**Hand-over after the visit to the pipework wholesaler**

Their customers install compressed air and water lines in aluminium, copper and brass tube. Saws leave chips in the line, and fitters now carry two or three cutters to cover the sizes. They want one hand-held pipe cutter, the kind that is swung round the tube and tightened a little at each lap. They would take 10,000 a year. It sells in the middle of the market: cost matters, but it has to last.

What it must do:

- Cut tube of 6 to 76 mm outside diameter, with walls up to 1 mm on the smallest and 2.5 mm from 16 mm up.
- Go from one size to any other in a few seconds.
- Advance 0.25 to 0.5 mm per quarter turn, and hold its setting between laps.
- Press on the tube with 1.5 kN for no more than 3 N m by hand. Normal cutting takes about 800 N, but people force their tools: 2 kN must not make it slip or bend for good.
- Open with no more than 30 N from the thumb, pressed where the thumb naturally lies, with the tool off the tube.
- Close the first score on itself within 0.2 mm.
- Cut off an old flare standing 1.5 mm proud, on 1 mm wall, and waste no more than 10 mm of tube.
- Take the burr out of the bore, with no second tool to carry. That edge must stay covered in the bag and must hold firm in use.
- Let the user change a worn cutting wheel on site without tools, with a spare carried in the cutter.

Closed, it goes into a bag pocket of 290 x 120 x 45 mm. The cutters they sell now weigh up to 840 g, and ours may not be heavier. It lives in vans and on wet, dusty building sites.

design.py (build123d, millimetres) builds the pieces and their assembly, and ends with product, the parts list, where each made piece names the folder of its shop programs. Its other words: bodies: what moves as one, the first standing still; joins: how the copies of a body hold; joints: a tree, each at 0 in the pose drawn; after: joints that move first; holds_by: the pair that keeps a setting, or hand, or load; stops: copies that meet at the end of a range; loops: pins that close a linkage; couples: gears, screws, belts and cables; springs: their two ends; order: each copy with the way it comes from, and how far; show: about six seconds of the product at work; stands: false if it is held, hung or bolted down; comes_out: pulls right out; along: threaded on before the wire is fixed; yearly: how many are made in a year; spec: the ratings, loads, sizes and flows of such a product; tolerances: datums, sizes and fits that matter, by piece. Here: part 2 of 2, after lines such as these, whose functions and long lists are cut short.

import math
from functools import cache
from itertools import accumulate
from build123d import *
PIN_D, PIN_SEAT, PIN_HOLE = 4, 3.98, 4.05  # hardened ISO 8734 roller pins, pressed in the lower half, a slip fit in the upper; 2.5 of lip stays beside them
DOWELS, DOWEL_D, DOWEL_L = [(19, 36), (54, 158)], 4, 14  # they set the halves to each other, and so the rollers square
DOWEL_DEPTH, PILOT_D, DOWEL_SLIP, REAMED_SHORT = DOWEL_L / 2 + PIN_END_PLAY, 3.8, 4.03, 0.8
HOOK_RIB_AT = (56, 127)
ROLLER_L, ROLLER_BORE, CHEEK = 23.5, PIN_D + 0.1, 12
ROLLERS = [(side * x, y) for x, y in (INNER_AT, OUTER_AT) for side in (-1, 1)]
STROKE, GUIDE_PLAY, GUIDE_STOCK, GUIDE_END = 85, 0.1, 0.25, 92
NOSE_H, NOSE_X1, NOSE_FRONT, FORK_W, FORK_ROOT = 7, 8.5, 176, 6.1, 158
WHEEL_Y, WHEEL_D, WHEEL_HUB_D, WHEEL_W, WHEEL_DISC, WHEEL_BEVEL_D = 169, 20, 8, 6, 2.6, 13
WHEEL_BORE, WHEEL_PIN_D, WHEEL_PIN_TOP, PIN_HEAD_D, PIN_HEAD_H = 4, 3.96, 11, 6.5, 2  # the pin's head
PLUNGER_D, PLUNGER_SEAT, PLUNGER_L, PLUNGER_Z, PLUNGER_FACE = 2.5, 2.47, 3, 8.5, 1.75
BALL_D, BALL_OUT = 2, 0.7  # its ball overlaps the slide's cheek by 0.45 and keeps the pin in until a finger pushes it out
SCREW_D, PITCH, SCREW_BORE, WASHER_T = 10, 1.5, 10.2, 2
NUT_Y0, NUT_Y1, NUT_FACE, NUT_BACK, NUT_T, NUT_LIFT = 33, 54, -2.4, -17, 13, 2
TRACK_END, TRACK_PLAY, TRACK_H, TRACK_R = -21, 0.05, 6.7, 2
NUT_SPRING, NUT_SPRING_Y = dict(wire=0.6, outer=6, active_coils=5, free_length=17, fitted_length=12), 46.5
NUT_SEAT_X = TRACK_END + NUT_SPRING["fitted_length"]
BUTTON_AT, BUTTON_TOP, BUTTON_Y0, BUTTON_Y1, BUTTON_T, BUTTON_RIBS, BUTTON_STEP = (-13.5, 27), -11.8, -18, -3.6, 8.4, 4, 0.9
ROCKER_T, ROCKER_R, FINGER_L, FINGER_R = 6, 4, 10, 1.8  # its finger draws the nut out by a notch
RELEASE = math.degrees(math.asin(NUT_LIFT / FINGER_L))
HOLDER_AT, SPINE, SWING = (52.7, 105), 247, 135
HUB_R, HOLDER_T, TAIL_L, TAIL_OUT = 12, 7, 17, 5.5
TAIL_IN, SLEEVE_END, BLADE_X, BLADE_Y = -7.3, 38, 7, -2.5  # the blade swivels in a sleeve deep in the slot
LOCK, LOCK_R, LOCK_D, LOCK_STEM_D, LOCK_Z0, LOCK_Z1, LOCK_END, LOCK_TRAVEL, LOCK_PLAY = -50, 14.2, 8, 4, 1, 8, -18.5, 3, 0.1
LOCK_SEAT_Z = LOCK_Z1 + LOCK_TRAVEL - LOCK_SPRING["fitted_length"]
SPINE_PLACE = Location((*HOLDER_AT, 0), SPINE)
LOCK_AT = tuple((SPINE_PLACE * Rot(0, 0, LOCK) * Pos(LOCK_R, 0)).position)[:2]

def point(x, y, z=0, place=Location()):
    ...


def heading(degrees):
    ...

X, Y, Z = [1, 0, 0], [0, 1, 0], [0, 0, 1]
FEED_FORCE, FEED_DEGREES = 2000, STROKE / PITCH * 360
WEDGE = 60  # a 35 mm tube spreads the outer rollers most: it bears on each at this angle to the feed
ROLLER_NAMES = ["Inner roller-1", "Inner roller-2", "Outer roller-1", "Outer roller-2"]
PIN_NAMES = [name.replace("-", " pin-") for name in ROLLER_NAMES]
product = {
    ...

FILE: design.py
    "joints": [
        {"name": "feed", "type": "slide", "on": "frame", "moves": "slide", "at": point(0, 0), "axis": Y, "range": [-STROKE, 0]},
        {"name": "knob", "type": "hinge", "on": "slide", "moves": "knob", "at": point(0, 0), "axis": Y, "range": [-FEED_DEGREES, 0]},
        {"name": "wheel", "type": "hinge", "on": "slide", "moves": "wheel", "at": point(0, WHEEL_Y), "axis": Z},
        {"name": "wheel pin", "type": "slide", "on": "slide", "moves": "pin", "at": point(0, WHEEL_Y), "axis": Z, "range": [-NOSE_H - WHEEL_PIN_TOP, 0],
         "comes_out": True, "after": {"plunger": -BALL_OUT}, "holds_by": ["Plunger ball-1", "Slide-1"]},
        {"name": "plunger", "type": "slide", "on": "pin", "moves": "ball", "at": point(0, WHEEL_Y, PLUNGER_Z), "axis": X, "range": [-BALL_OUT, 0]},
        {"name": "release", "type": "hinge", "on": "frame", "moves": "button", "at": point(*BUTTON_AT), "axis": Z, "range": [0, RELEASE]},
        {"name": "nut", "type": "slide", "on": "frame", "moves": "nut", "at": point(NUT_SEAT_X, NUT_SPRING_Y), "axis": X, "range": [-NUT_LIFT, 0]},
        {"name": "lock", "type": "slide", "on": "frame", "moves": "lock", "at": point(*LOCK_AT), "axis": Z, "range": [0, LOCK_TRAVEL]},
        {"name": "deburrer", "type": "hinge", "on": "frame", "moves": "holder", "at": point(*HOLDER_AT), "axis": Z, "range": [0, SWING],
         "after": {"lock": LOCK_TRAVEL}, "holds_by": ["Lock pin-1", "Deburrer holder-1"]},
        {"name": "swivel", "type": "hinge", "on": "holder", "moves": "blade", "at": point(TAIL_L, BLADE_Y, 0, SPINE_PLACE),
         "axis": heading(SPINE), "holds_by": "load"},
        *[{"name": f"roller {k}", "type": "hinge", "on": "frame", "moves": f"roller {k}", "at": point(*at), "axis": Z}
          for k, at in enumerate(ROLLERS, 1)],
    ],
    "couples": [{"follows": "feed", "drive": "knob", "ratio": PITCH / 360, "between": ["Feed nut-1", "Feed screw-1"]}],
    "loops": [{"type": "slot", "between": ["nut", "button"], "at": point(0, FINGER_L, 0, Pos(BUTTON_AT)), "axis": Z, "along": Y}],
    "stops": [{"joint": "feed", "at": 0, "between": ["Slide-1", "Lower frame-1"]},
              {"joint": "feed", "at": -STROKE, "between": ["Slide-1", "Lower frame-1"]},
              {"joint": "nut", "at": 0, "between": ["Feed nut-1", "Feed screw-1"]},
              {"joint": "release", "at": RELEASE, "between": ["Release button-1", "Lower frame-1"]},
              {"joint": "lock", "at": 0, "between": ["Lock pin-1", "Deburrer holder-1"]},
              {"joint": "lock", "at": LOCK_TRAVEL, "between": ["Lock pin-1", "Upper frame-1"]},
              {"joint": "deburrer", "at": 0, "between": ["Deburrer holder-1", "Lower frame-1"]},
              {"joint": "deburrer", "at": SWING, "between": ["Deburrer holder-1", "Lower frame-1"]}],
    "springs": [{"copy": "Nut spring-1", "from": ["frame", point(TRACK_END, NUT_SPRING_Y)], "to": ["nut", point(NUT_SEAT_X, NUT_SPRING_Y)]},
                {"copy": "Lock spring-1", "from": ["frame", point(*LOCK_AT, LOCK_Z1 + LOCK_TRAVEL)], "to": ["lock", point(*LOCK_AT, LOCK_SEAT_Z)]}],
    "order": [
        {"group": "screw", "steps": [
            {"put": ["Feed screw-1"]},
            {"put": ["Knob-1"], "from": [0, -1, 0], "travel": 20},
            {"put": ["Cutting wheel-2"], "from": [0, -1, 0], "travel": 15},
            {"put": ["End cap-1"], "from": [0, -1, 0], "travel": 15},
            {"put": ["Thrust washer-1"], "from": Y, "travel": 150}]},
        {"group": "feed", "steps": [
            {"put": ["Slide-1"]},
            {"put": ["@screw"], "from": [0, -1, 0], "travel": 150},
            {"put": ["Screw clip-1"], "from": [-1, 0, 0], "travel": 20},
            {"put": ["Cutting wheel-1"], "from": Y, "travel": 20},
            {"put": ["Wheel pin-1"], "from": [0, 0, -1], "travel": 25},
            {"put": ["Plunger-1", "Plunger ball-1"], "from": X, "travel": 10},
            {"put": ["Feed nut-1"], "from": [-1, 0, 0], "travel": 15},
            {"put": ["Nut spring-1"], "from": [-1, 0, 0], "travel": 15}]},
        {"group": "deburrer", "steps": [
            {"put": ["Deburrer holder-1"]},
            {"put": ["Deburring blade-1"], "from": heading(SPINE), "travel": 35},
            {"put": ["Blade clip-1"], "from": Z, "travel": 10}]},
        {"put": ["Lower frame-1"]},
        {"put": ["Dowel-1", "Dowel-2"], "from": Z, "travel": 25},
        {"put": PIN_NAMES + ["Holder pin-1", "Button pin-1"], "from": Z, "travel": 40},
        {"put": ROLLER_NAMES, "from": Z, "travel": 35},
        {"put": ["@feed"], "from": Z, "travel": 45},
        {"put": ["Release button-1"], "from": Z, "travel": 25},
        {"put": ["@deburrer"], "from": Z, "travel": 25},
        {"put": ["Lock pin-1"], "from": Z, "travel": 40},
        {"put": ["Lock spring-1"], "from": Z, "travel": 20},
        {"put": ["Upper frame-1"], "from": Z, "travel": 30},
        {"put": [f"Frame screw-{k}" for k in range(1, 4)], "from": [0, 0, -1], "travel": 30},
    ],
    "tolerances": {name: {"datums": [[*HOOK_RIB_AT, 0], *[[x + hole / 2, y, side * 2] for x, y in DOWELS]],
                          "features": [{"at": [x + seat / 2, y, side * (CHEEK + 1)], "position": 0.05} for x, y in ROLLERS]}
                   for name, side, hole, seat in (("Lower frame", -1, DOWEL_D, PIN_SEAT), ("Upper frame", 1, DOWEL_SLIP, PIN_HOLE))},
    "spec": {"grams": 840, "size": [260, 105, 38],
             "work": [{"drive": "knob", "by": "hand", "out": "feed", "travel": STROKE, "newtons": 1500}],
             "loads": [{"joint": "knob", "newton_metres": 3},
                       {"on": "Cutting wheel-1", "newtons": FEED_FORCE, "way": [0, -1, 0], "at": point(0, WHEEL_Y + WHEEL_D / 2)},
                       *[{"on": name, "newtons": FEED_FORCE / 2 / math.cos(math.radians(WEDGE)), "way": heading(90 - side * WEDGE), "at": point(*at)}
                         for name, at, side in zip(ROLLER_NAMES[2:], ROLLERS[2:], (-1, 1))]]},
    "show": [{"move": {"release": RELEASE}, "seconds": 0.3},
             {"move": {"release": 0}, "seconds": 0.3},
             {"move": {"knob": -FEED_DEGREES}, "seconds": 1.2},
             {"move": {"knob": -1440}, "seconds": 1},
             {"move": {"knob": -720, "wheel": 720, **{f"roller {k}": 720 for k in range(1, 5)}}, "seconds": 1.5},
             {"move": {"lock": LOCK_TRAVEL}, "seconds": 0.2},
             {"move": {"deburrer": SWING}, "seconds": 0.9},
             {"move": {"lock": 0}, "seconds": 0.2},
             {"move": {"swivel": 360}, "seconds": 0.7}],
}
